We run an indoor hall with simulated moon dust, where teams test how groups of lunar exploration rovers find their way. We and our partner universities need a four-wheeled electric rover that carries our instruments, and which our own workshop can maintain with ordinary machines.

1. Volume: 40 rovers a year.
2. Size: at most 950 mm long, 700 mm wide and 1,000 mm high, with instruments. At most 90 kg without payload.
3. Payload: 20 kg on a flat open deck, in addition to about 8 kg of instruments.
4. Instruments to carry: computer 148 x 240 x 78 mm, radio 140 x 211 x 44 mm, work light 236 x 240 x 70 mm, cameras and aerials. They draw up to 140 W at 12 V. Two satellite receivers need open sky and at least 450 mm between them.
5. A mounting face for 19-inch panels to EIA-310, nine units high.
6. Speed: 3 m/s. Fully laden, it must turn on the spot on firm ground with a grip of 0.8.
7. Ground: each wheel must follow 40 mm of height. Keep 80 mm clear between the wheels, also over bumps.
8. Dust is fine, dry and abrasive. It must stay out of the drives and electronics.
9. Stopping: on an emergency stop or loss of power, the laden rover stops from 3 m/s within 1 m and holds on a 30 degree slope. Releasing the stop must not restart it, and the computers keep running after an emergency stop.
10. Energy: one hour of mixed driving with instruments on. Our chargers are 48 V, and charging happens in the rover.
11. Service: the instruments come off as one unit without tools. A wheel and its drive come off without opening the body.

## Design

**What the laden rover asks of each wheel**

1. I budget 70 kg for the rover. A tally of the pieces comes nearer 78.2 kg, so I size for 98.2 kg with payload. That is 963 N, or about 240 N a wheel.

2. Turning on the spot sets the drive torque. Wheelbase is 458 mm and track 470 mm, so drive and side forces at a tyre are nearly equal: 0.8 x 240 N x 0.70 x 0.1175 m = 16 N m a wheel. The more heavily loaded diagonal may need 25 N m for a short time, an estimate still to be tested.

3. At a grip of 1, a skidding tyre can also push sideways with 240 N at the ground. The hub must carry that moment.

**Turning without steering gear**

4. The rover steers by driving its two sides at different speeds. With steered wheels, a 235 x 143 mm tyre turned 44 degrees takes up 266 mm of width. Two of them leave 168 mm of the allowed 700 mm for the body between their inner corners. Steering would also add four actuators to seal.

5. The tyres are rubber on a foam core, so they hold no air to lose. They have 16 lugs on each half of the tread.

**A motor, gear and brake inside a 143 mm tyre**

6. Each wheel has its own motor: 2.2 N m rated, 4 N m peak, 2,600 rpm. Without gears, 22 N m would need ten times the 20 mm stator length at the same diameter. That is 200 mm, wider than the tyre.

7. One planetary stage does it: a 12-tooth sun, three 57-tooth planets on fixed pins and a 126-tooth ring that turns the wheel. The ratio is 126/12 = 10.5. With about 5% loss it gives 22 N m rated and 40 N m peak. Speed is 2,600/10.5 x 0.738 m / 60 = 3.0 m/s.

8. At peak, each planet passes 42 N m / 50.4 mm / 3 = 278 N to the ring. Sun and planets are case-hardened 16MnCr5, and the ring is 42CrMo4.

9. The shell turns on a 6005 and a 6003 bearing, 122 mm apart. A skid loads them with 240 x 117.5/122 = 231 N, and the wheel's weight brings the worse one to about 350 N.

10. The brake sits on the motor shaft, where 3.2 N m becomes 33.6 N m at the wheel. A brake on the wheel would need the full 33.6 N m. Springs close it and current opens it, so a power failure stops the rover.

**Keeping four tyres on uneven ground**

11. On a rigid frame, a 40 mm stone under one wheel lifts another off the ground. Each wheel therefore has a swing arm, milled from 6061 and 24 mm thick, with a coil-over damper. Left and right arms share a 42CrMo4 cross shaft under the tray.

12. The arm swings 4.8 degrees down and 12 degrees up, about 45 mm at the wheel. The spring is 52 N/mm, fitted at 285 N. The payload lowers the rover by 49 N x (151/52.6)² / 52 = 8 mm.

**A low, closed body under an open rack**

13. The battery lies in a folded 3 mm 5052 tray, with the drives before and behind it. Two 10 mm side plates take the suspension loads. A removable shelf above carries the computer, router and switchgear.

14. The body shell is rotation-moulded HDPE. Its wheel arches are undercut, so a thermoformed shell would not leave a one-piece mould. Folded sheet would add seams to seal.

15. Three flat plates close its openings on 3 mm foam squeezed to 2 mm. The roof's four post holes lie outside the hatch seal, so each post has its own foam ring under the top plate. Foam tape seals the belly. Each hub has a lip seal on a hardened sleeve and an O-ring under its cover. In the open rack, a closed fuse box with sealed plugs shares out the 12 V; a bare board would stand in the dust.

16. The rack has two decks, folded uprights and crossed braces. A full top sheet would weigh 560 x 655 x 3 mm x 2.7 g/cm³ = 3.0 kg. An I-shape weighs 1.6 kg, and still sets the satellite receivers 532 mm apart. The front one stands on two 60 mm pillars, because on the deck itself the top camera close to it would stand 47 mm higher. The camera's plug fits between the pillars. A steel bar of 30 x 5 mm stiffens the lower deck's wings. An aluminium channel 10 mm high would stand 4 mm into the lowest panel unit, and is less stiff: 69 GPa x 712 mm⁴ = 49 N m², against 195 GPa x 312 mm⁴ = 61 N m² for the bar.

17. The rack stands on four pins and is held by four hand knobs. A sleeve on each knob fits bores in support and bracket, so side loads do not rely on the knob's grip.

**Power, stopping and leads**

18. The 48 V, 15 Ah battery feeds the drives through a contactor and the computers ahead of it. The stop button drops a safety relay, which disables the drives, closes the brakes and opens the contactor. Only the reset button closes it again.

19. A chopper burns braking energy that the battery does not take.

20. One 10 mm cable joins each hub to a socket under the tray. Three leads with plugs join body and rack.

**How the pieces are made at 40 a year**

- Laser-cut sheet, folded where needed: tray, plates, decks, uprights and supports. No dedicated tooling.
- Turned: hub parts, shafts, sleeves, receiver pillars and pivot housings. The gears are then cut.
- Milled: swing arms and bracket blocks.
- Sawn and drilled: slide angles and deck rib.
- Printed PA12: camera housing, radome, damper guards and beacon ends.
- Moulded: tyres and body shell.
- Bought: motors, brakes, bearings, seals, dampers, battery, drives, safety parts and instruments.

**Order of assembly and service**

1. Press the bearings into their housings and onto the rotor shafts.
2. Build motor, planets, carrier, brake and axle. Slide on hub cover and seal sleeve, then the shell by hand, turning it until the teeth mesh, then fit rim, tyre and disc.
3. Fit the tray with drives, side plates, cross shafts and battery.
4. Add arms, dampers and wheels, then plug in the motor cables.
5. Fit guards and belly seal, lower the equipment shelf and wire it. Lower the shell, connect the leads to its panels and close the hatch.
6. Screw on the rack brackets. Build the rack aside, stand it on the brackets' pins, turn in the knobs and connect three plugs.
7. To remove a wheel, unplug its cable and undo the axle nut behind the arm.

**Check against the brief**

1. Volume: met; the moulds are the only large tooling.
2. Size: met. It is about 820 mm from lamp to rear aerials, 619 mm over the wheel screws and 908 mm high. The change in check 9 makes it about 850 mm long, from lamp to rear tyres. Mass: 78.2 kg by tally, to be weighed.
3. Payload: open deck met only in part, strength to be proof-loaded. The free part of the deck inside the rack, right of the computer, is about 170 x 270 mm, behind a 5 mm rib, with braces at its side and rear. A narrow brace with folded edges must replace the side brace, inside the bay at the front left and clear of the panel face, which opens this part to the deck's right edge, about 280 x 270 mm; the rack's stiffness has then to be worked out. Taking a 300 mm strip of deck across a 336 mm span, 200 N gives 16.8 N m / 450 mm³ = 37 MPa.
4. Instruments: places and power met, with 180 W from the converter and the receivers 532 mm apart. Open sky: met, since the front receiver reaches 908 mm and the top camera close to it 895 mm. The rear one reaches 848 mm; the ranging aerial, 321 mm ahead of it, stands 44 mm higher, or about 8 degrees above its horizon.
5. 19-inch face: missed with all instruments fitted. Both sides have the hole rows, nine units high, but a brace covers the right side and the radio's leads bulge out of the left. With the radio out, the left side takes panels in all nine units; the deck rib ends 1 mm below the lowest. Deep units fit only after the shelf or slide angles in their way come out. The radio must be turned round and its data lead moved from the computer's left side to the front, so that all its leads lie inside the rack. The ways of these leads have still to be worked out.
6. Speed: not shown on a loaded tyre. The motor's rating gives 3.05 m/s on the full radius, but less than 3 m/s if the tyre rolls on a radius more than 1.8 mm smaller. That radius has to be measured, and a faster motor winding chosen if it falls short. Turning: met on average, 16 N m against 22, or 17 N m with the longer wheelbase of check 9. The loaded diagonal's 25 N m, then about 27, relies on peak torque, and the drive cuts back at 110 °C; to be tested.
7. Ground: met, with 45 mm of travel. Clearance is 94 mm under the arms. The belly brackets have 136 mm at rest, unladen, and about 97 mm with the bump rubbers squeezed.
8. Dust: missed on the rack's network switch and payload computer, to be tested on body, hubs and the rack's other electronics. The belly tape has butt joints, and the switch has plain sockets, three of them empty, and so has the payload computer; these are the weak spots. The joints need sealant, and switch and computer need closed cases with sealed plugs, whose cooling has to be worked out.
9. Slope: met on firm ground, whose grip of 0.8 exceeds tan 30° = 0.58; the grip on dust has to be measured, and the tread changed if it is lower. Two downhill brakes hold 2 x 33.6/0.1175 = 572 N against 98.2 x 9.81 x sin 30° = 482 N. Stopping: missed, because the margin against tipping is too thin. The front pair alone needs 0.77 m, which leaves 0.08 s for relay and brakes; to be tested. Full braking is estimated at 0.66 g and tipping at just over 0.7 g, a thin margin that high payloads would use up. The wheelbase must grow by 100 mm, with the suspension's mounts moved outward so that arms and dampers stay the same, which lifts tipping to 0.7 x 558/458 = 0.85 g within the allowed length. Turning then takes about 10% more torque. Braking has to be worked out with high payloads and with none, when the front pair alone gives 572/(78.2 x 9.81) = 0.75 g. Restart and computer supply: met by the circuit.
10. Energy: to be tested. 720 Wh allows an average of 720 W for an hour. Charging in place: drawn, from a socket in the rear panel to the battery's own port, fused at 10 A. The buyer must be asked whether the 48 V chargers suit LiFePO4 cells and that fuse.
11. Service: met for a wheel, with one nut and one plug. The rack has four knobs and three plugs and needs no tools, but its power plug has only about 19 mm to the deck above it. Whether it pulls out before the rack is raised is to be tested; if not, a lower plug must replace it. Upkeep with ordinary machines: met for the turned, milled and sawn pieces. Gears, laser-cut sheet, printed pieces and mouldings need other machines, so the buyer must be asked whether spares will do.

**Open points**

The model that follows doesn't have the changes named in checks 3, 5, 8 and 9 yet. All of them hold up its release.

design.py (build123d, millimetres) builds the pieces and their assembly, and ends with product, the parts list, where each made piece names the folder of its shop programs. Its other words: bodies: what moves as one, the first standing still; joins: how the copies of a body hold; joints: a tree, each at 0 in the pose drawn; stops: copies that meet at the end of a range; loops: pins that close a linkage; couples: gears, screws, belts and cables; rolls: how it runs on the floor; springs: their two ends; cables: drawn only; order: each copy with the way it comes from, and how far; show: about six seconds of the product at work; along: threaded on before the wire is fixed; carries: the load of its use; yearly: how many are made in a year; spec: the ratings, loads, sizes and flows of such a product; drives: what moves each axis; tools: tool points with their payload. Part 1 of 4:

FILE: design.py
"""Swarm-navigation rover: four sprung hub-motor wheels under an open instrument rack. The nose points to -y."""

import collections
import functools
import math

from build123d import *


# ---------------------------------------------------------------- running gear
WHEELBASE, TRACK = 458, 470
TYRE_D, TYRE_W = 235, 143
LUGS, LUG_H = 16, 7  # lugs on each half of the tread
CARCASS_T = 6
DISC_D, DISC_T, RIM_D = 164, 3, 148
AXLE_Y, AXLE_Z = WHEELBASE / 2, TYRE_D / 2
PIVOT_Y, PIVOT_Z = 78, 165
DAMPER_TOP, DAMPER_FOOT = (22, 240), (190, 182)  # y and z of the eyes
ARM_T, FORK_T, FORK_GAP, FORK_R = 24, 20, 10.4, 11
ARM_L = math.hypot(AXLE_Y - PIVOT_Y, PIVOT_Z - AXLE_Z)
ARM_SLOPE = math.atan2(PIVOT_Z - AXLE_Z, AXLE_Y - PIVOT_Y)
FORK_AT = Vector(AXLE_Y - DAMPER_FOOT[0], DAMPER_FOOT[1] - AXLE_Z).rotate(Axis.Z, -math.degrees(ARM_SLOPE))
PIVOT_BOSS_R, AXLE_BOSS_R = 30, 23

# ---------------------------------------------------------------- hub: stations along the axle from the arm's outer face
SEAL_BOSS_Z, COVER_Z, BEAD_Z, SHELL_Z = 4, 8, 12, 18
MAIN_BEARING_Z, AXLE_FLANGE_Z, HOUSING_Z = 13, 26.5, 32
WALL_Z, BOARD_FLOOR_Z, STACK_Z, STACK_L = 54, 62, 75, 20
MAGNET_Z, FRONT_BEARING_Z, END_PLATE_Z, END_PLATE_TOP = 67, 98, 104, 111
GEAR_Z, GEAR_W, CARRIER_Z, CARRIER_TOP = 113, 10, 125, 132
SHELL_FLOOR_Z, STUB_BEARING_Z, LAND_Z, DISC_Z = 134, 136, 139, 149
TYRE_Z = (BEAD_Z + DISC_Z) / 2
HUB_X = TRACK / 2 - TYRE_Z
AXLE_D, AXLE_BORE, AXLE_END, AXLE_THREAD_END, FUNNEL_Z = 25, 12, -37, -21, 27
SOCKET_THREAD, FINE_PITCH, SOCKET_THREAD_L, SOCKET_DRILL_L = 16, 1.5, 11, 15  # the motor's socket sits in the axle's end
ELBOW_Z, ELBOW_L = 23, 34  # the outlet of a right-angle plug, from its socket's seat and axis
KEY_W, KEY_H, KEY_L, KEY_Z, KEY_SEAT, KEYWAY_TO = 8, 7, 18, -11, 4, 15.8  # parallel key DIN 6885 A
SHELL_BORE, RING_SEAT_BORE, STATOR_D, ROTOR_D, ROTOR_SEAT = 120, 104, 100, 62, 20
BRAKE_D, BRAKE_Z, BRAKE_DISC_D, BRAKE_DISC_Z, BRAKE_SQUARE, SQUARE_Z = 72, 37, 56, (49, 52), 8, (45, 53)
WALL_BORE, PLATE_BORE, CABLE_SLOT_W, CABLE_SLOT_R = 20, 19, 12, (36, 40)
STATOR_PIN_D, STATOR_PIN_L, STATOR_PIN_Z = 3, 10, 90  # a dowel ISO 2338 in the stator's keyway sets its teeth to the Hall sensors
O_RING_D, O_RING_CORD, O_GROOVE_Z, O_GROOVE_W = 116, 2, 20, 2.8
MODULE, PRESSURE_ANGLE, BACKLASH = 0.8, 20, 0.06
SUN_TEETH, PLANET_TEETH, RING_TEETH, SHIFT = 12, 57, 126, 0.35
PLANET_R = MODULE * (SUN_TEETH + PLANET_TEETH) / 2
PLANET_BEARING_Z = GEAR_Z + 1.5
SLIP, EASY = 0.04, 0.08  # clearance of a small and of a large spigot
TIGHT, PRESS = 0.02, 0.04  # interference of a pin or bearing ring that a shoulder backs, and of the rotor, which carries torque
PUSH_FIT = 0.02  # a wheel bearing's inner ring slides on by hand; its outer ring is pressed in with retaining compound, which holds it in warm aluminium
SHIM_T, WAVE_GAP, SEAL_RING_T = 0.5, 1, 1  # behind the stub bearing, behind the front rotor bearing, under each ring screw
WAVES, WAVE_FREE = 4, 1.4  # of the washer that preloads the rotor's bearings
CLEAR = {3: 3.4, 4: 4.5, 5: 5.5, 6: 6.6, 8: 9, 10: 10.5}  # ISO 273
PITCH = {3: 0.5, 4: 0.7, 5: 0.8, 6: 1, 8: 1.25, 10: 1.5}
CLINCH = {4: (5.4, 7.9, 2), 5: (6.4, 8.7, 2), 6: (8.7, 11, 4)}  # hole, body, height
CBORE_D, CBORE_DEPTH = 8, 4.5  # for M4 socket heads
SUNK_HEAD = {4: 9, 5: 11.2}  # ISO 10642
RING_CBORE_D, RING_SEAT_Z = 8.5, DISC_Z - CBORE_DEPTH - SEAL_RING_T
Bearing = collections.namedtuple("Bearing", "number bore outside width")  # ISO 15, all with two rubber seals
BEARINGS = {"Main": Bearing(6005, 25, 47, 12), "Stub": Bearing(6003, 17, 35, 10), "Rotor": Bearing(6901, 12, 24, 6), "Planet": Bearing(608, 8, 22, 7), "Pivot": Bearing(6002, 15, 32, 9)}
MAIN_B, STUB_B, ROTOR_B, PLANET_B, PIVOT_B = BEARINGS.values()
MAIN_BEARING_TOP, STUB_BEARING_TOP, FRONT_BEARING_TOP, REAR_BEARING_Z = MAIN_BEARING_Z + MAIN_B.width, STUB_BEARING_Z + STUB_B.width, FRONT_BEARING_Z + ROTOR_B.width, BOARD_FLOOR_Z - ROTOR_B.width
RIM_BORE, SHELL_SPIGOT_D, SHELL_D, SHELL_FLANGE_D, SHELL_FLANGE_TOP = 140, 122, 128, 136, 38
AXLE_FLANGE_D, BRAKE_CASE_D, CARRIER_D, FLANGE_PILOT_Z, END_SPIGOT_Z = 98, 104, 90, HOUSING_Z - 2, END_PLATE_Z - 3
HOUSING_D = SHELL_BORE - 2  # the motor's heat crosses 1 mm of air into the shell
BLIND_THREAD_L, DISC_THREAD_L, PIN_D, PIN_COLLAR_D, LEAD_IN = 12, 10.4, PLANET_B.bore, 11.5, 0.5
BOARD_T, BOARD_HOLE = 1.6, 3.2
HALL_R, HALL_ARC, HALL_WASHER_T = (15, 46), (48, 132), 0.5  # the board comes out through the stator's bore
ROTOR_POLES, HALL_SENSOR_R, HALL_PLUG = 10, 28, (39, 122)  # the plug by radius and angle


def circle_of(count, radius, start=0):
    """Points evenly spaced on a bolt circle."""
    return [polar(radius, start + 360 * k / count) for k in range(count)]


def polar(radius, angle):
    return radius * math.cos(math.radians(angle)), radius * math.sin(math.radians(angle))


def pairs(*points):
    """Each point and its mirror image in x."""
    return [(side * p[0], *p[1:]) for p in points for side in (1, -1)]


def both_sides(*points):
    """The closed outline of which the points are the half at +x."""
    return [*points, *[(-x, y) for x, y in reversed(points) if x]]


DISC_HUB_HOLES, DISC_SMALL_HOLES, DISC_RIM_HOLES = circle_of(6, 47), circle_of(3, 47, 90), circle_of(6, 67, 30)
COVER_HOLES, RING_HOLES, FLANGE_HOLES = circle_of(6, 64, 30), circle_of(6, 55.5, 30), circle_of(4, 42, 45)
END_PLATE_HOLES, PLANET_SPOTS, POST_SPOTS = circle_of(6, 54, 30), circle_of(3, PLANET_R), circle_of(3, 38, 60)
HALL_HOLES, BRAKE_HOLES = pairs(polar(19.5, 66)), circle_of(3, 32, 30)
PIVOT_HOLES = circle_of(4, 23, 45)

# ---------------------------------------------------------------- pivots and dampers
PIVOT_D, PIVOT_BODY_D, PIVOT_FLANGE_D, PIVOT_FLANGE_T, PIVOT_WASHER_T = 15, 38, 56, 20, 2
DAMPER_X = HUB_X - ARM_T / 2
DAMPER_L = math.dist(DAMPER_TOP, DAMPER_FOOT)
EYE_D, EYE_BORE, EYE_W, DAMPER_THREAD = 16, 8, 10, 20
SPRING_Z, SPRING_L, SPRING_FREE, SPRING_D, SPRING_WIRE, SPRING_COILS = 64, 80, 85.5, 31, 5, 7  # 52 N/mm; 285 N as fitted carry the unladen rover at this height
PRELOAD_RING_L, STUD_D, STUD_AF, CLIP_GROOVE, CLIP_T = 10, 10, 19, 6, 0.7
DAMPER_EXTENDED, DAMPER_TRAVEL, DAMPER_BODY_L, DAMPER_THREAD_Z = 182, 25, 116, (40, 74)
ROD_COLLAR_Z, BUMPER_D, BUMPER_L = SPRING_Z + SPRING_L - 3, 19, 13  # the bump rubber lies under the rod's collar


def damper_line(swing):
    """From eye to eye, when the arm has swung up by that angle."""
    pivot = Vector(PIVOT_Y, PIVOT_Z)
    return pivot + (Vector(DAMPER_FOOT) - pivot).rotate(Axis.Z, swing) - Vector(DAMPER_TOP)


def damper_stroke(swing):
    return damper_line(swing).length - DAMPER_L


def pivot_angle(length):
    """The angle at the arm's pivot between the eyes of a damper of that length."""
    a, b = (math.dist(eye, (PIVOT_Y, PIVOT_Z)) for eye in (DAMPER_TOP, DAMPER_FOOT))
    return math.degrees(math.acos((a * a + b * b - length * length) / (2 * a * b)))


DROOP = round(pivot_angle(DAMPER_EXTENDED) - pivot_angle(DAMPER_L), 1)  # the arm hangs on the extended damper
BUMP = round(pivot_angle(DAMPER_L) - pivot_angle(DAMPER_L - (ROD_COLLAR_Z - BUMPER_L - DAMPER_BODY_L)), 1)  # the damper's body meets the rubber

# ---------------------------------------------------------------- chassis
TRAY_X, TRAY_Y, TRAY_Z, TRAY_H, TRAY_T, TRAY_LEAN = 112, 234, 178, 84, 3, 25
FLOOR_Z, TRAY_KNEE = TRAY_Z + TRAY_T, 26  # the ends lean out for so high, then stand upright inside the shell
TRAY_END = TRAY_Y + 2 * TRAY_T + TRAY_KNEE * math.tan(math.radians(TRAY_LEAN))
SIDE_PLATE_T, SIDE_PLATE_Y, SIDE_PLATE_Z = 10, 108, (143, 256)
SIDE_PLATE_X = TRAY_X + SIDE_PLATE_T
SIDE_PLATE_HOLES = pairs((94, 204), (62, 244))  # y, z
PIVOT_SPOTS, STUD_SPOTS = pairs((PIVOT_Y, PIVOT_Z)), pairs(DAMPER_TOP)
COLLAR_L = HUB_X - ARM_T - SIDE_PLATE_X
SHAFT_END = HUB_X + PIVOT_FLANGE_T - 0.5
BULKHEAD_Y, BULKHEAD_T, BULKHEAD_FLANGE, BULKHEAD_FOOT = 113, 2, 34, 186
BULKHEAD_HOLE_Y, BULKHEAD_HOLE_Z, BULKHEAD_TOP_HOLE_X = 137, (204, 244), 88
BAY_Z, BAY_T, BAY_X, BAY_Y = 297, 3, 108, (-147, 212)  # equipment shelf
BAY_TOP = BAY_Z + BAY_T
BAY_HOLES = pairs((BULKHEAD_TOP_HOLE_X, -BULKHEAD_HOLE_Y), (BULKHEAD_TOP_HOLE_X, BULKHEAD_HOLE_Y))
POST_HOLES, POST_D, POST_SPIGOT_D = pairs((97, -40), (97, 186)), 14, 9
TRAY_SOCKET, TRAY_PLUG_TURN = (22, 128), 20  # of a motor's cable, which leaves so many degrees toward the arm's pivot
CORNER_HOLES = pairs((230, 194))  # y, z
BRACKET_X, BRACKET_T, BRACKET_Z, BRACKET_SLOTS = 186, 4, (136, 222), pairs((22, 170))
BLOCK_SECTION, WASHER_T = (70, 20), 1.6  # flat bar, and a washer ISO 7089 M8
KNOB_HOLES, DOWEL_BORE = pairs((49, 206)), CLINCH[6][0]  # reamed in bracket and support, for the sleeve on each knob
REST_PINS, REST_PIN_D, REST_PIN_L = pairs((36, 196)), 6, 8  # the rack stands on them while its knobs go in

# ---------------------------------------------------------------- body shell
BODY_X, BODY_TOP, BODY_T, BODY_CHAMFER, BODY_R, ARCH_EDGE_R = 185, 385, 4, 15, 8, 7
HOOD_START, NOSE = (-60, BODY_TOP), (-334, 318)
BODY_REAR, BELLY_Z = 315, 212
BODY_SIDE = [(NOSE[0], BELLY_Z), (292, BELLY_Z), (BODY_REAR, 298), (BODY_REAR, BODY_TOP), HOOD_START, NOSE]
BODY_PLAN = both_sides((126, -340), (BODY_X, -105), (BODY_X, 330))
ARCH_X, ARCHES = 124, ([(-98, 190), (-158, 290), (-280, 290), (-303, 190)], [(98, 190), (158, 290), (380, 305), (380, 190)])
GUARD_X, GUARD_Y, GUARD_T, GUARD_HOLE_Y, GUARD_WINDOW = 167, 121, 2.5, 45, ((123.5, 161.5), (200, 239))  # the window by x and z
GUARD_HOLES = [(TRAY_X + SIDE_PLATE_T / 2, way * GUARD_HOLE_Y) for way in (1, -1)]
SEAL_LINE = both_sides((TRAY_X, -TRAY_END), (TRAY_X, -GUARD_Y), (GUARD_X, -GUARD_Y), (GUARD_X, GUARD_Y), (TRAY_X, GUARD_Y), (TRAY_X, TRAY_END))  # round the tray and the guards
SEAL_T, SEAL_GAP, SEAL_Z, SEAL_PAD_TOP, BELLY_TOP = 10, 7, (BELLY_Z, 232), 256, 262  # the shell squeezes the foam by 30%
GASKET_T, GASKET_GAP, GASKET_W = 3, 2, 6  # under each plate of the shell, squeezed by 33%
BUSH_D, BUSH_FLANGE = 6, (10, 1)  # flanged press-in insert M4
HATCH = both_sides((140, -22), (140, 168))
HOOD_SLOPE = math.degrees(math.atan2(HOOD_START[1] - NOSE[1], HOOD_START[0] - NOSE[0]))
HOOD = Plane(Pos(0, *HOOD_START) * Rot(HOOD_SLOPE, 0, 0))
HOOD_OUTLINE = both_sides((110, -260), (162, -50), (162, -8))
HOOD_OPENING, HOOD_LOW = both_sides((92, -287), (136, -114), (136, -91)), 322  # in plan, and the level that it is cut down to
HOOD_HOLES = [*pairs((149, -19), (133, -134), (99, -248)), (0, -19), (0, -248)]
ETHERNET_AT, USB_AT, PAYLOAD_AT = HOOD_SPOTS = [(-88, -170), (-56, -190), (80, -190)]
PANEL_T, PANEL_SIZE, PANEL_OPENING = 3, (300, 64), (262, 32)
PANEL = Plane((0, BODY_REAR, 335), x_dir=(-1, 0, 0), z_dir=(0, 1, 0))
PANEL_HOLES, PANEL_THREAD = pairs((142, 19), (142, -19), (48, 26), (48, -26)), 22  # IEC 60947-5-1 panel thread
STOP_AT, RESET_AT, SWITCH_AT, CHARGE_AT = PANEL_SPOTS = [(0, 0), (-42, 0), (56, 0), (-80, 0)]
WIFI_AT = pairs((116, 0))
ROOF = Plane.XY.offset(BODY_TOP)
TOP_PLATE_X, TOP_PLATE_Y, ROOF_HOLES = 162, (-52, 292), pairs((152, -40), (152, 280))
BUSH_HOLES = [(HOOD, HOOD_HOLES), (PANEL, PANEL_HOLES), (ROOF, ROOF_HOLES)]

# ---------------------------------------------------------------- rack
DECK_Z, TOP_Z, DECK_T, DECK_X = 400, 815, 3, 280
FRONT_Y, MIDDLE_Y, REAR_Y, RACK_X = -310, -154, 345, 175
RACK_H = TOP_Z - DECK_T - DECK_Z
FRAMES = [(FRONT_Y, 1), (MIDDLE_Y, 1), (REAR_Y, -1)]  # outer face, and the way that the legs point
LEG, LEG_T, HOLE_LINE, RAIL_PITCH, RAIL_HOLES = 30, 2, 17, 16, 25
RAIL_Z = [RACK_H / 2 + RAIL_PITCH * (k - RAIL_HOLES // 2) for k in range(RAIL_HOLES)]
BRACE_Z = [*RAIL_Z[:2], *RAIL_Z[-2:]]
RACK_OPENING, UNIT_H, UNIT_PITCH, RACK_UNITS = 450, 44.45, 15.875, 9  # the rails' side legs are a 19-inch rack to EIA-310, with hole rows 465 apart
SIDE_LEG = (REAR_Y - MIDDLE_Y - RACK_OPENING) / 2
UNIT_Z = [RACK_H / 2 + UNIT_H * (k - RACK_UNITS // 2) + UNIT_PITCH * n for k in range(RACK_UNITS) for n in (-1, 0, 1)]
TAB_HOLE = (22, 19)  # from the upright's corner, across and along
TAB_HOLES = [(x, y + way * TAB_HOLE[1]) for y, way in FRAMES for x in (RACK_X - TAB_HOLE[0], TAB_HOLE[0] - RACK_X)]
HOLE_X = RACK_X - HOLE_LINE
BRACE_T, BRACE_W, SIDE_BRACE_W = 2, 26, 20
SIDE_BRACE_HOLES = pairs(*[((REAR_Y - MIDDLE_Y) / 2 - HOLE_LINE, UNIT_Z[k] - RACK_H / 2) for k in (1, -2)])
ANGLE, ANGLE_T, ANGLE_L, ANGLE_HOLE_Z, ANGLE_ROWS = 40, 2, 340, (8, 24), (0, 9, 18)
SHELF_HOLE_X, SHELF_HOLE_IN = (36, 132), 26
SHELF_X, SHELF_Y, SHELF_T, SHELF_LIP = (10, 170), (-138, 329), 2, 20
SHELF_Z = DECK_Z + RAIL_Z[ANGLE_ROWS[1]] - ANGLE_HOLE_Z[0] + ANGLE_T
SHELF_HOLES = [(x, y) for x in SHELF_HOLE_X for y in (MIDDLE_Y + LEG_T + SHELF_HOLE_IN, REAR_Y - LEG_T - SHELF_HOLE_IN)]
SUPPORT_X, SUPPORT_T, SUPPORT_R, SUPPORT_Y = BRACKET_X + BRACKET_T, 4, 5, 252
SUPPORT_HOLE_X, SUPPORT_HOLE_Y = 168, (-236, -70, 70, 236)
SUPPORT_HOLES = pairs(*[(SUPPORT_HOLE_X, y) for y in SUPPORT_HOLE_Y])
SLOT_L, SLOT_W, SLOT_PITCH, SLOT_ROWS, SLOTS_A_ROW = 44, 4, 62, (209, 233, 257), 10
RIB_Y, RIB_W, RIB_H, RIB_HOLE_X = 13, 30, 5, (-269, 0, 269)
RIB_HOLES = [(x, RIB_Y) for x in RIB_HOLE_X]
TOP_FRONT_Y, TOP_REAR_Y, SPINE_X = -80, 268, 32

# ---------------------------------------------------------------- equipment
LAMP_W, LAMP_H, LAMP_DEPTH, LAMP_AT, LAMP_TILT, LED_DROP = 236, 240, 70, (-392, 676), 15, 24
LAMP = Plane(Pos(0, *LAMP_AT) * Rot(90 + LAMP_TILT, 0, 0))
YOKE_T, YOKE_Y, YOKE_HOLES = 3, (-304, -272), pairs((104, -288))
STEREO_W, STEREO_H, STEREO_DEPTH, STEREO_Z, STEREO_WALL = 192, 84, 62, 502, 3
STEREO_BACK_T, STEREO_CABLE_Z = 3, STEREO_Z + 8
STEREO_Y = FRONT_Y - BRACE_T - STEREO_BACK_T  # back of the housing
STEREO_LENSES, STEREO_HOLES = [(-54, 0), (0, 0), (54, 0)], pairs((88, 34), (88, -34))
CAMERA_HOLES = pairs((16, 16), (16, -16))
STEREO_FOOT_HOLES = pairs((16, -294))
PEDESTAL_AT, PEDESTAL_H, PEDESTAL_HOLES = (0, -286), 30, pairs((13, 0))
RECEIVER_LIFT, RECEIVER_PILLAR_D = 60, 12  # the front satellite receiver looks over the top camera
RADOME_AT, RADOME_D, RADOME_H, RADOME_HOLES = (-217, -190), 116, 62, circle_of(3, 50, 90)
BEACON_AT, BEACON_D, BEACON_WALL, BEACON_L, BEACON_FOOT_H, BEACON_HOLES = (-165, -193), 70, 2, 225, 40, [polar(19, 52), polar(19, -52)]
BEACON_TIE_Z, BEACON_STEM_D = 508, 52
BEACON_SIDE = Plane((*polar(BEACON_STEM_D / 2, 225), 0), x_dir=(*polar(1, 315), 0), z_dir=(*polar(1, 225), 0))
BEACON_SIDE_HOLES = [(0, 9), (0, 23)]
AERIAL_AT, STUB_AT, AERIAL_THREAD = (0, -15), (0, -70), 8
POWER_BOARD, POWER_BOARD_AT = (100, 70), (-52, 95)
PLUG_Y, POWER_INLET_X, DRIVES_PLUG_X, PAYLOAD_INLET_X = 27, -4, 26, 0  # inlets at the front edge, outlets at the rear edge
POWER_OUTLETS = {"converter": -28, "router": -10, "computer": 8, "stop relay": 26}
PAYLOAD_OUTLETS = {"beacon": -34, "switch": -17, "radio": 0, "computer": 17, "lamp": 34}
BOARD_HOLES, STANDOFF_D, STANDOFF_L = pairs((45, 30), (45, -30)), 4.2, 10
INSERT_D, INSERT_L = 5, 6
COMPUTER_AT, COMPUTER_EDGE, STRAP_W, STRAP_T, STRAP_Y = (80, 150), 4, 25, 1.5, (105, 220)
# Bought units: size, places, screw size
UNITS = {
    "Battery": ((186, 216, 110), [(0, 0)], 6, pairs((70, 42), (70, -42))),
    "Servo drive": ((90, 56, 28), pairs((56, -170), (56, 170)), 4, pairs((34, 0))),
    "Brake chopper": ((160, 30, 28), [(0, 216)], 4, pairs((66, 0))),
    "Base computer": ((160, 104, 46), [(0, -88)], 4, pairs((60, 20))),
    "Router": ((60, 84, 24), [(74, 14)], 4, [(0, 28), (0, -28)]),
    "Gyroscope": ((36, 30, 16), [(0, -12)], 4, pairs((10, 0))),
    "Converter": ((60, 74, 26), [(-74, 9)], 4, [(0, 24), (0, -24)]),
    "Contactor": ((44, 44, 48), [(58, 178)], 4, pairs((14, 0))),
    "Fuse block": ((76, 40, 30), [(58, 84)], 4, pairs((26, 0))),
    "Stop relay": ((100, 62, 23), [(-30, 176)], 4, pairs((40, 0))),
    "Payload computer": ((148, 240, 78), [COMPUTER_AT], 4, pairs((52, 90), (52, -90))),
    "Deck camera": ((100, 28, 38), [(-80, -292)], 4, pairs((34, 0))),
    "Rack fuse box": ((100, 70, 20), [(50, -225)], 4, pairs((36, 0))),
    "Radio": ((140, 211, 44), [(90, 160)], 4, pairs((50, 80), (50, -80))),
    "Satellite antenna": ((95, 60, 33), [(0, -226), (0, 306)], 4, pairs((32, 0))),
    "Network switch": ((56, 30, 120), [(-152, -176)], 4, [(-20, 0), (-6, 0)]),
}
RADIO_TOP = SHELF_Z + SHELF_T + UNITS["Radio"][0][2]
# Their plugs and sockets, along the face that has them
DRIVE_PLUGS = {"bus": -36, "feedback": -18, "motor": 0, "run": 18, "supply": 36}
RELAY_PLUGS = {"status": -40, "board": -20, "stop": 0, "reset": 20, "contactor": 40}
COMPUTER_PORTS = {"supply": -60, "status": -36, "camera": -12, "bus": 12, "gyroscope": 36, "network": 60}
ROUTER_PORTS, CONVERTER_PORTS = {"computer": -30, "rack": -13, "spare": 4, "supply": 24}, {"outlet": -20, "inlet": 20}
SWITCH_PORTS, SWITCH_JACK, PAYLOAD_PORTS = range(30, 103, 18), 15, [(x, z) for z in (24, 44) for x in range(-54, 55, 27)]
FUSE_WAYS, PLUG_H = range(-28, 29, 14), 6


def unit_holes(name):
    """Where the screws of a bought unit pass through the plate that carries it."""
    _, places, _, holes = UNITS[name]
    flip = -1 if name == "Network switch" else 1  # it hangs upside down
    return [(x + flip * u, y + v) for x, y in places for u, v in holes]


def around(centre, points):
    return [(centre[0] + x, centre[1] + y) for x, y in points]


# ================================================================ features
def broken(profile):
    """A turned profile of (diameter, z) or (diameter, z, chamfer), as points (radius, z) with its chamfers cut."""
    corners, points = [Vector(p[0] / 2, p[1]) for p in profile], []
    for k, (corner, given) in enumerate(zip(corners, profile)):
        near = (corners[k - 1], corners[(k + 1) % len(corners)])
        points += [corner + (n - corner).normalized() * given[2] for n in near] if len(given) > 2 else [corner]
    return [(p.X, p.Y) for p in points]


def outline(points, radius=0, plane=Plane.XY):
    """A sketch through the points, with its corners rounded."""
    with BuildSketch(plane) as sketch:
        Polygon(*points, align=None)
        if radius:
            fillet(sketch.vertices(), radius)
    return sketch.sketch


def rectangle(xs, ys, radius=0, plane=Plane.XY):
    return outline([(xs[0], ys[0]), (xs[1], ys[0]), (xs[1], ys[1]), (xs[0], ys[1])], radius, plane)


def centred(width, height, radius=0, plane=Plane.XY):
    return rectangle((-width / 2, width / 2), (-height / 2, height / 2), radius, plane)


def spin(profile, mode=Mode.ADD):
    revolve(outline(broken(profile), plane=Plane.XZ), Axis.Z, mode=mode)


def rounds(d, spots, start, end, plane=Plane.XY, mode=Mode.ADD):
    """Cylinders at the spots of a plane, from one height to another."""
    with Locations(*[plane.location * Pos(x, y, (start + end) / 2) for x, y in spots]):
        Cylinder(d / 2, abs(end - start), mode=mode)


def holes(d, spots, start, end, plane=Plane.XY):
    rounds(d, spots, start, end, plane, Mode.SUBTRACT)


def tapped(m, spots, mouth, depth, plane=Plane.XY):
    """Blind tapped holes, drilled three pitches deeper; depth is signed."""
    holes(m, spots, mouth, mouth + depth, plane)
    holes(m - PITCH[m], spots, mouth, mouth + depth + math.copysign(3 * PITCH[m], depth), plane)


def countersunk(m, spots, mouth, end):
    """Clearance holes for countersunk screws that go in along +z."""
    with Locations(*[Pos(x, y, mouth) * Rot(180, 0, 0) for x, y in spots]):
        CounterSinkHole(CLEAR[m] / 2, SUNK_HEAD[m] / 2, end - mouth, 90)


def fold(middle, length, onward, inward, thickness, radius, angle=90):
    """Adds a bend that starts at the middle of a line on a panel's inner face. Gives the next panel's inner face: y runs on, z goes into the metal."""
    middle, onward, inward = Vector(middle), Vector(onward), Vector(inward)
    axis = Axis(middle + inward * radius, onward.cross(inward))
    revolve(rectangle((-length / 2, length / 2), (-thickness, 0), plane=Plane(middle, x_dir=inward.cross(onward), z_dir=onward)), axis, angle)
    turn = Axis((0, 0, 0), axis.direction)
    onward, outward = onward.rotate(turn, angle), -inward.rotate(turn, angle)
    return Plane(axis.position + outward * radius, x_dir=onward.cross(outward), z_dir=outward)


def flank(teeth, shift, radius, thinned):
    """Half the angle of an involute tooth at that radius, in degrees."""
    alpha = math.radians(PRESSURE_ANGLE)
    here = math.acos(min(1, MODULE * teeth / 2 * math.cos(alpha) / radius))
    return math.degrees((math.pi / 2 + 2 * shift * math.tan(alpha) - thinned / MODULE) / teeth + math.tan(alpha) - alpha - math.tan(here) + here)


def tip_d(teeth, shift):
    return MODULE * (teeth + 2 + 2 * shift)


def gear(teeth, shift):
    """The outline of a spur gear with a tooth on +x."""
    tip = tip_d(teeth, shift) / 2
    root = tip - 2.25 * MODULE
    foot = max(root, MODULE * teeth / 2 * math.cos(math.radians(PRESSURE_ANGLE)))
    with BuildSketch() as sketch:
        with BuildLine():
            for k in range(teeth):
                side = lambda radius, way, k=k: polar(radius, 360 * k / teeth + way * flank(teeth, shift, radius, BACKLASH))
                for way in (-1, 1):
                    ThreePointArc(side(foot, way), side((foot + tip) / 2, way), side(tip, way))
                    if foot > root:
                        Line(side(root, way), side(foot, way))
                RadiusArc(side(tip, -1), side(tip, 1), -tip)
                Line(side(root, 1), side(root, -1, k + 1))
        make_face()
    return sketch.sketch


# ================================================================ wheel
SHOULDER_R, CROWN_DROP, CROWN_FLAT, LUG_FOOT_R, LUG_DRAFT = 21, 3, 18, 93, 25  # the lugs slope enough to leave four mould segments
LUG_PLAN = [(10, -9), (15, -8), (16, -1), (1, 40), (-4, 58), (-12, 58), (-7, 37)]  # the tip of a lug: along the tread, across it


def tyre_section(inset):
    """The section of the tyre, so far under the tips of its lugs."""
    under = max(inset - LUG_H, 0)
    crown, wall, bead = TYRE_D / 2 - inset, TYRE_W / 2 - under, DISC_Z - TYRE_Z - under
    seat, lip = RIM_D / 2 + SLIP, DISC_D / 2 + 1
    half = [(seat, bead), (lip, bead), (lip + 3, wall), (crown - CROWN_DROP, wall), (crown, CROWN_FLAT)]
    with BuildSketch(Plane.XZ) as section:
        Polygon(*half, *[(r, -z) for r, z in reversed(half)], align=None)
        fillet([v for v in section.vertices() if abs(v.X - crown + CROWN_DROP) < 0.01], SHOULDER_R - under)
    return section.sketch


@functools.cache
def make_tyre_core():
    with BuildPart() as core:
        revolve(tyre_section(LUG_H + CARCASS_T), Axis.Z)
    return core.part


@functools.cache
def make_tyre():
    with BuildPart() as lug:
        tip = Plane((-TYRE_D / 2 - 0.5, 0, 0), x_dir=(0, -1, 0), z_dir=(-1, 0, 0))
        extrude(outline(LUG_PLAN, plane=tip), amount=TYRE_D / 2 - LUG_FOOT_R, dir=(1, 0, 0), taper=-LUG_DRAFT)
        revolve(tyre_section(0), Axis.Z, mode=Mode.INTERSECT)
    with BuildPart() as tyre:
        revolve(tyre_section(LUG_H), Axis.Z)
        halves = (lug.part.mirror(Plane.XY), lug.part)
        add([halves[k % 2].rotate(Axis.Z, 180 * k / LUGS).mirror(Plane.XY) for k in range(2 * LUGS)])
        add(make_tyre_core(), mode=Mode.SUBTRACT)
    return tyre.part


RIM = [(RIM_BORE, BEAD_Z + 0.5, 0.5), (RIM_D, BEAD_Z + 0.5, 1), (RIM_D, DISC_Z, 1), (SHELL_SPIGOT_D, DISC_Z, 0.5), (SHELL_SPIGOT_D, LAND_Z, 0.5), (RIM_BORE, LAND_Z)]


def make_rim():
    with BuildPart() as rim:
        spin(RIM)
        holes(4, DISC_RIM_HOLES, LAND_Z, DISC_Z)
    return rim.part


def make_wheel_disc():
    with BuildPart() as disc:
        rounds(DISC_D, [(0, 0)], 0, DISC_T)
        holes(CLEAR[5], DISC_HUB_HOLES, 0, DISC_T)
        holes(CLEAR[4], DISC_SMALL_HOLES + DISC_RIM_HOLES, 0, DISC_T)
    return disc.part


HUB_SHELL = [
    (SHELL_BORE, SHELL_Z, 1), (SHELL_FLANGE_D, SHELL_Z, 0.5), (SHELL_FLANGE_D, SHELL_FLANGE_TOP), (SHELL_D, SHELL_FLANGE_TOP + 4), (SHELL_D, LAND_Z - 1, 0.5),
    (SHELL_SPIGOT_D - EASY, LAND_Z - 1), (SHELL_SPIGOT_D - EASY, DISC_Z, 0.5), (0, DISC_Z),
    (0, DISC_Z - 2), (28, DISC_Z - 2), (28, STUB_BEARING_TOP), (STUB_B.outside - TIGHT, STUB_BEARING_TOP), (STUB_B.outside - TIGHT, SHELL_FLOOR_Z, 0.5),
    (RING_SEAT_BORE, SHELL_FLOOR_Z), (RING_SEAT_BORE, GEAR_Z + GEAR_W, 0.5), (SHELL_BORE, GEAR_Z + GEAR_W),
]


def make_hub_shell():
    with BuildPart() as shell:
        spin(HUB_SHELL)
        tapped(4, COVER_HOLES, SHELL_Z, BLIND_THREAD_L)
        tapped(5, DISC_HUB_HOLES, DISC_Z, -DISC_THREAD_L)
        tapped(4, DISC_SMALL_HOLES, DISC_Z, -DISC_THREAD_L)
        holes(CLEAR[4], RING_HOLES, GEAR_Z + GEAR_W, DISC_Z)
        holes(RING_CBORE_D, RING_HOLES, RING_SEAT_Z, DISC_Z)
    return shell.part


SEAL_D, SEAL_W, SLEEVE_D, SHAFT_SEAL_Z = 42, 7, 30, SEAL_BOSS_Z + 0.5  # shaft seal DIN 3760
SEAL_BOSS_D, COVER_LIP_D, BEAD_RING_BORE, BEAD_RING_T = 52, 38, 116, BEAD_Z - COVER_Z
HUB_COVER = [
    (SEAL_D, SEAL_BOSS_Z, 0.5), (SEAL_BOSS_D, SEAL_BOSS_Z, 0.5), (SEAL_BOSS_D, COVER_Z), (BEAD_RING_BORE - 0.6, COVER_Z, 0.5), (BEAD_RING_BORE - 0.6, BEAD_Z),
    (RIM_BORE - 2 * EASY, BEAD_Z, 0.5), (RIM_BORE - 2 * EASY, SHELL_Z, 0.5), (SHELL_BORE - EASY, SHELL_Z), (SHELL_BORE - EASY, MAIN_BEARING_TOP, 0.5),
    (MAIN_B.outside - TIGHT, MAIN_BEARING_TOP, 0.5), (MAIN_B.outside - TIGHT, MAIN_BEARING_Z), (COVER_LIP_D, MAIN_BEARING_Z),
    (COVER_LIP_D, SHAFT_SEAL_Z + SEAL_W), (SEAL_D, SHAFT_SEAL_Z + SEAL_W),
]
O_GROOVE_D = SHELL_BORE - 1.6 * O_RING_CORD


def make_hub_cover():
    with BuildPart() as cover:
        spin(HUB_COVER)
        spin(ring_of(O_GROOVE_D, SHELL_BORE, O_GROOVE_Z, O_GROOVE_Z + O_GROOVE_W), Mode.SUBTRACT)
        holes(CLEAR[4], COVER_HOLES, BEAD_Z, SHELL_Z)
    return cover.part


def make_bead_ring():
    """Its screws lie flush, so the wheel shows the arm a smooth face."""
    with BuildPart() as ring:
        spin(ring_of(BEAD_RING_BORE, DISC_D, 0, BEAD_RING_T))
        countersunk(4, COVER_HOLES, 0, BEAD_RING_T)
    return ring.part


def ring_of(bore, outside, start, end, chamfer=0):
    """The profile of a plain ring."""
    return [(d, z, chamfer) if chamfer else (d, z) for d, z in ((bore, start), (outside, start), (outside, end), (bore, end))]


def turned(profile):
    with BuildPart() as piece:
        spin(profile)
    return piece.part


# ================================================================ hub motor and gears
AXLE_SEAT_D, AXLE_SHOULDER_D, SOCKET_DRILL_D = AXLE_D - PUSH_FIT, 31, SOCKET_THREAD - FINE_PITCH
AXLE = [
    (SOCKET_THREAD, AXLE_END, 0.5), (AXLE_SEAT_D, AXLE_END, 1.2), (AXLE_SEAT_D, MAIN_BEARING_TOP), (AXLE_SHOULDER_D, MAIN_BEARING_TOP), (AXLE_SHOULDER_D, AXLE_FLANGE_Z),
    (AXLE_FLANGE_D - EASY, AXLE_FLANGE_Z, 0.5), (AXLE_FLANGE_D - EASY, HOUSING_Z, 0.5), (2 * AXLE_BORE, HOUSING_Z), (AXLE_BORE, FUNNEL_Z),
    (AXLE_BORE, AXLE_END + SOCKET_DRILL_L), (SOCKET_DRILL_D, AXLE_END + SOCKET_DRILL_L), (SOCKET_DRILL_D, AXLE_END + SOCKET_THREAD_L), (SOCKET_THREAD, AXLE_END + SOCKET_THREAD_L),
]
KEY_PLANE = Plane((AXLE_D / 2 - KEY_SEAT, 0, KEY_Z), x_dir=(0, 0, 1), z_dir=(1, 0, 0))


def make_axle():
    with BuildPart() as axle:
        spin(AXLE)
        countersunk(5, FLANGE_HOLES, AXLE_FLANGE_Z, HOUSING_Z)
        with BuildSketch(KEY_PLANE):
            SlotOverall(KEY_L, KEY_W)
        extrude(amount=KEY_W, mode=Mode.SUBTRACT)
    return axle.part


SLEEVE_BORE, SLEEVE_FLANGE_D, SLEEVE_FLANGE_T = AXLE_D + SLIP, 44, SEAL_BOSS_Z - 1
SEAL_SLEEVE = [
    (SLEEVE_BORE, 0, 0.3), (SLEEVE_FLANGE_D, 0, 0.3), (SLEEVE_FLANGE_D, SLEEVE_FLANGE_T, 0.3), (SLEEVE_D, SLEEVE_FLANGE_T), (SLEEVE_D, MAIN_BEARING_Z, 0.5), (SLEEVE_BORE, MAIN_BEARING_Z, 0.3),
]


def make_seal_sleeve():
    """Its flange spreads the axle nut's 20 kN over the arm, at 21 MPa, and shields the seal from sand."""
    return turned(SEAL_SLEEVE)


MOTOR_HOUSING = [
    (BRAKE_D, HOUSING_Z, 0.5), (AXLE_FLANGE_D, HOUSING_Z), (AXLE_FLANGE_D, FLANGE_PILOT_Z, 0.3), (BRAKE_CASE_D, FLANGE_PILOT_Z, 0.5), (BRAKE_CASE_D, WALL_Z),
    (HOUSING_D, WALL_Z, 1), (HOUSING_D, END_PLATE_Z, 0.5), (STATOR_D, END_PLATE_Z, 0.5), (STATOR_D, STACK_Z), (STATOR_D - 4, STACK_Z), (STATOR_D - 4, BOARD_FLOOR_Z),
    (ROTOR_B.outside, BOARD_FLOOR_Z, 0.3), (ROTOR_B.outside, REAR_BEARING_Z), (WALL_BORE, REAR_BEARING_Z), (WALL_BORE, WALL_Z), (BRAKE_D, WALL_Z),
]
STATOR_PIN_MOUTH = Plane((HOUSING_D / 2, 0, STATOR_PIN_Z), z_dir=(1, 0, 0))


def make_motor_housing():
    with BuildPart() as housing:
        spin(MOTOR_HOUSING)
        tapped(5, FLANGE_HOLES, HOUSING_Z, BLIND_THREAD_L)
        tapped(4, END_PLATE_HOLES, END_PLATE_Z, -BLIND_THREAD_L)
        holes(3, HALL_HOLES + BRAKE_HOLES, WALL_Z, BOARD_FLOOR_Z)
        holes(STATOR_PIN_D - TIGHT, [(0, 0)], 0, -STATOR_PIN_L, STATOR_PIN_MOUTH)
        with BuildSketch(Plane.XY.offset(BOARD_FLOOR_Z)):
            with Locations(*pairs((sum(CABLE_SLOT_R) / 2, 0))):
                SlotCenterToCenter(CABLE_SLOT_R[1] - CABLE_SLOT_R[0], CABLE_SLOT_W)
        extrude(amount=HOUSING_Z - BOARD_FLOOR_Z, mode=Mode.SUBTRACT)
    return housing.part


WAVE_SEAT_Z = FRONT_BEARING_TOP + WAVE_GAP
END_PLATE = [
    (ROTOR_B.outside, FRONT_BEARING_Z, 0.3), (32, FRONT_BEARING_Z, 0.5), (32, END_SPIGOT_Z), (STATOR_D - EASY, END_SPIGOT_Z, 0.5), (STATOR_D - EASY, END_PLATE_Z),
    (HOUSING_D, END_PLATE_Z, 0.5), (HOUSING_D, END_PLATE_TOP, 0.5), (PLATE_BORE, END_PLATE_TOP, 0.5), (PLATE_BORE, WAVE_SEAT_Z), (ROTOR_B.outside, WAVE_SEAT_Z),
]


def make_end_plate():
    with BuildPart() as plate:
        spin(END_PLATE)
        holes(PIN_D, PLANET_SPOTS, END_SPIGOT_Z, END_PLATE_TOP)
        holes(4, POST_SPOTS, END_SPIGOT_Z, END_PLATE_TOP)
        holes(CLEAR[4], END_PLATE_HOLES, END_PLATE_Z, END_PLATE_TOP)
        holes(CBORE_D, END_PLATE_HOLES, END_PLATE_TOP - CBORE_DEPTH, END_PLATE_TOP)
    return plate.part


CARRIER = [
    (0, CARRIER_Z), (CARRIER_D, CARRIER_Z, 0.5), (CARRIER_D, CARRIER_TOP, 0.5), (22, CARRIER_TOP), (22, STUB_BEARING_Z - SHIM_T),
    (STUB_B.bore - PUSH_FIT, STUB_BEARING_Z - SHIM_T), (STUB_B.bore - PUSH_FIT, STUB_BEARING_TOP, 1), (0, STUB_BEARING_TOP),
]


def make_carrier():
    with BuildPart() as carrier:
        spin(CARRIER)
        holes(PIN_D, PLANET_SPOTS, CARRIER_Z, CARRIER_TOP)
        holes(CLEAR[4], POST_SPOTS, CARRIER_Z, CARRIER_TOP)
        holes(CBORE_D, POST_SPOTS, CARRIER_TOP - CBORE_DEPTH, CARRIER_TOP)
    return carrier.part


SUN_D = tip_d(SUN_TEETH, SHIFT)
JOURNAL_D, NECK_D, TAIL_D, SUN_TOP = ROTOR_B.bore + TIGHT / 2, 8, 11, GEAR_Z + GEAR_W + 0.5
ROTOR_SHAFT = [
    (0, SQUARE_Z[0]), (TAIL_D, SQUARE_Z[0], 2), (TAIL_D, REAR_BEARING_Z - 0.5),
    (JOURNAL_D, REAR_BEARING_Z), (JOURNAL_D, BOARD_FLOOR_Z), (15, BOARD_FLOOR_Z), (15, MAGNET_Z - 3, 1), (24, MAGNET_Z - 3, 0.5), (24, MAGNET_Z),
    (ROTOR_SEAT + PRESS, MAGNET_Z, LEAD_IN), (ROTOR_SEAT + PRESS, STACK_Z + STACK_L, 0.5), (15, STACK_Z + STACK_L, 1), (15, FRONT_BEARING_Z), (JOURNAL_D, FRONT_BEARING_Z),
    (JOURNAL_D, FRONT_BEARING_TOP), (NECK_D, FRONT_BEARING_TOP + 2), (NECK_D, GEAR_Z - 2), (SUN_D, GEAR_Z), (SUN_D, SUN_TOP, 0.3), (0, SUN_TOP),
]


def make_rotor_shaft():
    with BuildPart() as shaft:
        spin(ROTOR_SHAFT)
        with BuildSketch(Plane.XY.offset(GEAR_Z - 2)):
            Circle(SUN_D)
            add(gear(SUN_TEETH, SHIFT), mode=Mode.SUBTRACT)
        extrude(amount=GEAR_W + 3, mode=Mode.SUBTRACT)
        with BuildSketch(Plane.XY.offset(SQUARE_Z[0])):
            Circle(TAIL_D)
            Rectangle(BRAKE_SQUARE - EASY, BRAKE_SQUARE - EASY, mode=Mode.SUBTRACT)
        extrude(amount=SQUARE_Z[1] - SQUARE_Z[0], mode=Mode.SUBTRACT)
    return shaft.part


PLANET_D, PLANET_BORE, PLANET_SEAT_D, PLANET_SEAT_Z = tip_d(PLANET_TEETH, -SHIFT), 18, PLANET_B.outside - TIGHT / 2, PLANET_BEARING_Z - GEAR_Z
TOOTH_LEAD_IN = 0.8


def make_planet():
    with BuildPart() as planet:
        extrude(gear(PLANET_TEETH, -SHIFT), amount=GEAR_W)
        for face, way in ((0, 1), (GEAR_W, -1)):
            spin([(PLANET_D - 2 * TOOTH_LEAD_IN, face), (PLANET_D + 2, face), (PLANET_D + 2, face + way * (TOOTH_LEAD_IN + 1))], Mode.SUBTRACT)
        holes(PLANET_BORE, [(0, 0)], 0, GEAR_W)
        holes(PLANET_SEAT_D, [(0, 0)], PLANET_SEAT_Z, GEAR_W)
        chamfer(planet.faces().sort_by(Axis.Z)[-1].inner_wires()[0].edges(), 0.3)
    return planet.part


RING_TIP_D = MODULE * (RING_TEETH - 2 - 2 * SHIFT)
RING_GEAR = [(RING_TIP_D, 0, TOOTH_LEAD_IN), *ring_of(RING_TIP_D, SHELL_BORE - EASY, 0, GEAR_W, 0.3)[1:]]
RING_SPACES = [polar(radius, 360 * k / RING_TEETH + way * flank(RING_TEETH, -SHIFT, radius, -2 * BACKLASH)) for k in range(RING_TEETH)
               for radius, way in ((RING_TIP_D / 2, -1), (RING_TIP_D / 2 + 2.25 * MODULE, -1), (RING_TIP_D / 2 + 2.25 * MODULE, 1), (RING_TIP_D / 2, 1))]


def make_ring_gear():  # its flanks are straight, within 0.03 of the involute
    with BuildPart() as ring:
        spin([(0, 0), *RING_GEAR[1:3], (0, GEAR_W)])
        extrude(outline(RING_SPACES), amount=GEAR_W, mode=Mode.SUBTRACT)
        spin([(0, 0), (RING_TIP_D + 2 * TOOTH_LEAD_IN, 0), (RING_TIP_D - 2, TOOTH_LEAD_IN + 1), (0, TOOTH_LEAD_IN + 1)], Mode.SUBTRACT)
        holes(4, RING_HOLES, 0, GEAR_W)
    return ring.part


PLANET_PIN = [
    (0, END_PLATE_Z - 2), (PIN_D + TIGHT, END_PLATE_Z - 2, 0.5), (PIN_D + TIGHT, END_PLATE_TOP), (PIN_COLLAR_D, END_PLATE_TOP), (PIN_COLLAR_D, PLANET_BEARING_Z),
    (PIN_D, PLANET_BEARING_Z), (PIN_D, CARRIER_Z - 2), (PIN_D - SLIP, CARRIER_Z - 1), (PIN_D - SLIP, CARRIER_TOP - 1, 0.5), (0, CARRIER_TOP - 1),
]
PLANET_SPACER = ring_of(PIN_D + 0.2, PIN_COLLAR_D, PLANET_BEARING_Z + PLANET_B.width, CARRIER_Z)
CARRIER_POST = ring_of(CLEAR[4], 10, END_PLATE_TOP, CARRIER_Z)


def make_planet_pin():
    return turned(PLANET_PIN)


def make_planet_spacer():
    return turned(PLANET_SPACER)


def make_carrier_post():
    return turned(CARRIER_POST)


def make_hall_board():
    with BuildPart() as board:
        with BuildSketch():
            Circle(HALL_R[1])
            Circle(HALL_R[0], mode=Mode.SUBTRACT)
            Polygon((0, 0), *[polar(3 * HALL_R[1], angle) for angle in (HALL_ARC[0], 90, HALL_ARC[1])], align=None, mode=Mode.INTERSECT)
        extrude(amount=BOARD_T)
        holes(BOARD_HOLE, HALL_HOLES, 0, BOARD_T)
    return board.part


STATOR_TEETH, TOOTH_W, YOKE_D, SHOE_D = 12, 8, 91, 68


def make_stator():
    with BuildPart() as stator:
        with BuildSketch(Plane.XY.offset(STACK_Z)):
            Circle(SHOE_D / 2)
            with PolarLocations(SHOE_D / 2, STATOR_TEETH, 180 / STATOR_TEETH):
                Rectangle(10, 2, mode=Mode.SUBTRACT)
            with PolarLocations((SHOE_D + YOKE_D) / 4, STATOR_TEETH):
                Rectangle(14, TOOTH_W)
            Circle(ROTOR_D / 2 + 0.5, mode=Mode.SUBTRACT)
        extrude(amount=STACK_L)
        spin(ring_of(YOKE_D, STATOR_D - SLIP, STACK_Z, STACK_Z + STACK_L))
        extrude(centred(STATOR_PIN_D + SLIP, 2 * STACK_L + 2, plane=Plane((STATOR_D / 2, 0, STACK_Z), x_dir=(0, 1, 0), z_dir=(1, 0, 0))), amount=-2, mode=Mode.SUBTRACT)
    return stator.part


def make_winding():
    """Twelve coils on one connection ring; a thermistor lies between two of them."""
    with BuildPart() as coil:
        plane = Plane((SHOE_D / 2 + 1, 0, STACK_Z + STACK_L / 2), x_dir=(0, 1, 0), z_dir=(1, 0, 0))
        extrude(centred(2 * TOOTH_W, STACK_L + 10, 4.5, plane), amount=9)
        extrude(centred(TOOTH_W, STACK_L, plane=plane), amount=9, mode=Mode.SUBTRACT)
    with BuildPart() as winding:
        with PolarLocations(0, STATOR_TEETH):
            add(coil.part)
        spin(ring_of(76, 84, STACK_Z - 6, STACK_Z - 3))
    return winding.part


def make_rotor():
    """A laminated rotor with ten embedded magnets, which overhangs the stator toward the Hall sensors."""
    with BuildPart() as rotor:
        spin([(ROTOR_SEAT, MAGNET_Z, 0.8), (ROTOR_D, MAGNET_Z), (ROTOR_D, STACK_Z + STACK_L), (ROTOR_SEAT, STACK_Z + STACK_L)])
        with BuildSketch(Plane.XY.offset(STACK_Z + STACK_L)):
            with PolarLocations(ROTOR_D / 2 - 4, ROTOR_POLES):
                Rectangle(3, 14)
        extrude(amount=-0.5, mode=Mode.SUBTRACT)
    return rotor.part


def make_wave_washer():
    """It is 0.3 larger than the end plate's bore, in which it clings, and its waves stand higher than its gap, so that it preloads the rotor's bearings."""
    free_d, t = ROTOR_B.outside + 0.3, 0.3
    half, reach = polar(free_d / 2 + 0.1, 90 - 180 / WAVES)
    with BuildPart() as wave:
        with BuildSketch(Plane.XZ):
            with BuildLine():
                for z in (0, t):
                    ThreePointArc((-half, z), (0, z + WAVE_FREE - t), (half, z))
                for x in (-half, half):
                    Line((x, 0), (x, t))
            make_face()
        extrude(amount=-free_d)
        extrude(outline(both_sides((0, 0), (2 * half, 2 * reach))), amount=3, both=True, mode=Mode.INTERSECT)
    with BuildPart() as washer:
        with PolarLocations(0, WAVES):
            add(wave.part)
        spin(ring_of(PLATE_BORE + 0.5, free_d, -1, 3), Mode.INTERSECT)
    return washer.part


def make_brake_body():
    """Springs clamp its disc; its coil releases it."""
    with BuildPart() as brake:
        spin(ring_of(14, BRAKE_D - EASY, BRAKE_Z, WALL_Z, 0.5))
        holes(BRAKE_DISC_D + 1, [(0, 0)], BRAKE_DISC_Z[0] - 0.1, BRAKE_DISC_Z[1] + 0.1)
        holes(CLEAR[3], BRAKE_HOLES, BRAKE_Z, WALL_Z)
    return brake.part

def make_brake_disc():
    with BuildPart() as disc:
        rounds(BRAKE_DISC_D, [(0, 0)], *BRAKE_DISC_Z)
        extrude(centred(BRAKE_SQUARE, BRAKE_SQUARE), amount=WALL_Z, mode=Mode.SUBTRACT)
    return disc.part


SOCKET_TAIL, COUPLING_Z = 8, (5, 14)


def make_motor_socket():
    """It passes the arm's bore and the axle nut, so a wheel comes off with its leads whole."""
    with BuildPart() as socket:
        spin([(0, -2), (AXLE_BORE, -2), (AXLE_BORE, -SOCKET_TAIL), (SOCKET_THREAD, -SOCKET_TAIL), (SOCKET_THREAD, COUPLING_Z[1], 0.5), (0, COUPLING_Z[1])])
        hexagon(19, 0, 4)
    return socket.part


def make_motor_plug():
    """Its cable leaves along +x."""
    outlet = Plane.YZ.shift_origin((0, 0, ELBOW_Z))
    with BuildPart() as plug:
        spin([(SOCKET_THREAD, COUPLING_Z[0]), (21, COUPLING_Z[0], 1), (21, 15, 1), (17, 15), (17, ELBOW_Z + 8.5, 3), (0, ELBOW_Z + 8.5), (0, COUPLING_Z[1]), (SOCKET_THREAD, COUPLING_Z[1])])
        rounds(15, [(0, 0)], 0, ELBOW_L - 10, outlet)
        rounds(13, [(0, 0)], 0, ELBOW_L, outlet)
    return plug.part


def make_key():
    with BuildPart() as key:
        with BuildSketch(KEY_PLANE):
            SlotOverall(KEY_L, KEY_W)
        extrude(amount=KEY_H)
    return key.part


# ================================================================ suspension
def arm_outline():
    with BuildSketch() as sketch:
        neck = [(0, -19), (ARM_L, -23), (ARM_L, 23), (FORK_AT.X + 20, 21), (FORK_AT.X + 10, FORK_AT.Y), (FORK_AT.X - 10, FORK_AT.Y), (FORK_AT.X - 30, 19), (0, 19)]
        Polygon(*neck, align=None)
        Circle(AXLE_BOSS_R)
        with Locations((ARM_L, 0)):
            Circle(PIVOT_BOSS_R)
        with Locations(FORK_AT):
            Circle(FORK_R)
        fillet(sketch.vertices().filter_by(lambda v: abs(v.Y) < PIVOT_BOSS_R and 1 < v.X < ARM_L - 1 or abs(math.dist((v.X, v.Y), (FORK_AT.X, FORK_AT.Y)) - FORK_R) < 0.01), 9)
    return sketch.sketch


FORK_STEP_Y, FORK_FLOOR_Y = 30, 36
ARM_BORES = [(AXLE_D, (0, 0)), (PIVOT_BODY_D, (ARM_L, 0))]


def make_swing_arm():
    with BuildPart() as arm:
        extrude(arm_outline(), amount=-ARM_T)
        for d, spot in ARM_BORES:
            holes(d, [spot], 0, -ARM_T)
        chamfer([edge for face in arm.faces().filter_by(Axis.Z) for wire in face.inner_wires() for edge in wire.edges()], LEAD_IN)
        extrude(rectangle((0, KEYWAY_TO), (-KEY_W / 2, KEY_W / 2)), amount=-ARM_T, mode=Mode.SUBTRACT)
        holes(4, around((ARM_L, 0), PIVOT_HOLES), 0, -ARM_T)
        holes(EYE_BORE + 0.2, [(FORK_AT.X, FORK_AT.Y)], 0, -ARM_T)
        fork = (FORK_AT.X - 40, FORK_AT.X + 40)
        for face, way in ((0, -1), (-ARM_T, 1)):
            extrude(rectangle(fork, (FORK_STEP_Y, 70), plane=Plane.XY.offset(face)), amount=way * (ARM_T - FORK_T) / 2, mode=Mode.SUBTRACT)
        extrude(rectangle(fork, (FORK_FLOOR_Y, 70), plane=Plane.XY.offset(-ARM_T / 2)), amount=FORK_GAP / 2, both=True, mode=Mode.SUBTRACT)
    return arm.part


PIVOT_SEAT_D, PIVOT_BORE, PIVOT_SEAT_Z = PIVOT_B.outside - TIGHT, 27, (PIVOT_B.width - ARM_T, PIVOT_FLANGE_T - PIVOT_B.width)
PIVOT_HOUSING = [
    (PIVOT_SEAT_D, -ARM_T, 0.3), (PIVOT_BODY_D - SLIP, -ARM_T, 0.5), (PIVOT_BODY_D - SLIP, 0), (PIVOT_FLANGE_D, 0, 0.3), (PIVOT_FLANGE_D, PIVOT_FLANGE_T, 0.4),
    (PIVOT_SEAT_D, PIVOT_FLANGE_T, 0.3), (PIVOT_SEAT_D, PIVOT_SEAT_Z[1]), (PIVOT_BORE, PIVOT_SEAT_Z[1]), (PIVOT_BORE, PIVOT_SEAT_Z[0]), (PIVOT_SEAT_D, PIVOT_SEAT_Z[0]),
]


def make_pivot_housing():
    with BuildPart() as housing:
        spin(PIVOT_HOUSING)
        holes(CLEAR[4], PIVOT_HOLES, 0, PIVOT_FLANGE_T)
        holes(CBORE_D, PIVOT_HOLES, PIVOT_FLANGE_T - CBORE_DEPTH, PIVOT_FLANGE_T)
    return housing.part


PIVOT_SHAFT = [(0, -SHAFT_END), (PIVOT_D, -SHAFT_END, 0.5), (PIVOT_D, -TRAY_X), (22, -TRAY_X, 0.5), (22, TRAY_X, 0.5), (PIVOT_D, TRAY_X), (PIVOT_D, SHAFT_END, 0.5), (0, SHAFT_END)]
PIVOT_THREAD_L = 18


def make_pivot_shaft():
    with BuildPart() as shaft:
        spin(PIVOT_SHAFT)
        for way in (1, -1):
            tapped(8, [(0, 0)], way * SHAFT_END, -way * PIVOT_THREAD_L)
    return shaft.part


PIVOT_COLLAR = ring_of(PIVOT_D + 0.1, 20, 0, COLLAR_L, 0.3)
SPACER_L, SPACER_PILOT_D, SPACER_PILOT_Z = PIVOT_SEAT_Z[1] - PIVOT_SEAT_Z[0], PIVOT_BORE - 0.6, (7, 19)  # the pilot keeps it in line for the shaft
PIVOT_SPACER = [
    (PIVOT_D + 0.1, 0, 0.5), (20, 0, 0.3), (20, SPACER_PILOT_Z[0]), (SPACER_PILOT_D, SPACER_PILOT_Z[0], 0.5),
    (SPACER_PILOT_D, SPACER_PILOT_Z[1], 0.5), (20, SPACER_PILOT_Z[1]), (20, SPACER_L, 0.3), (PIVOT_D + 0.1, SPACER_L, 0.5),
]
PIVOT_WASHER = ring_of(8.5, 20, 0, PIVOT_WASHER_T, 0.3)


def make_pivot_collar():
    return turned(PIVOT_COLLAR)


def make_pivot_spacer():
    return turned(PIVOT_SPACER)


def make_pivot_washer():
    return turned(PIVOT_WASHER)
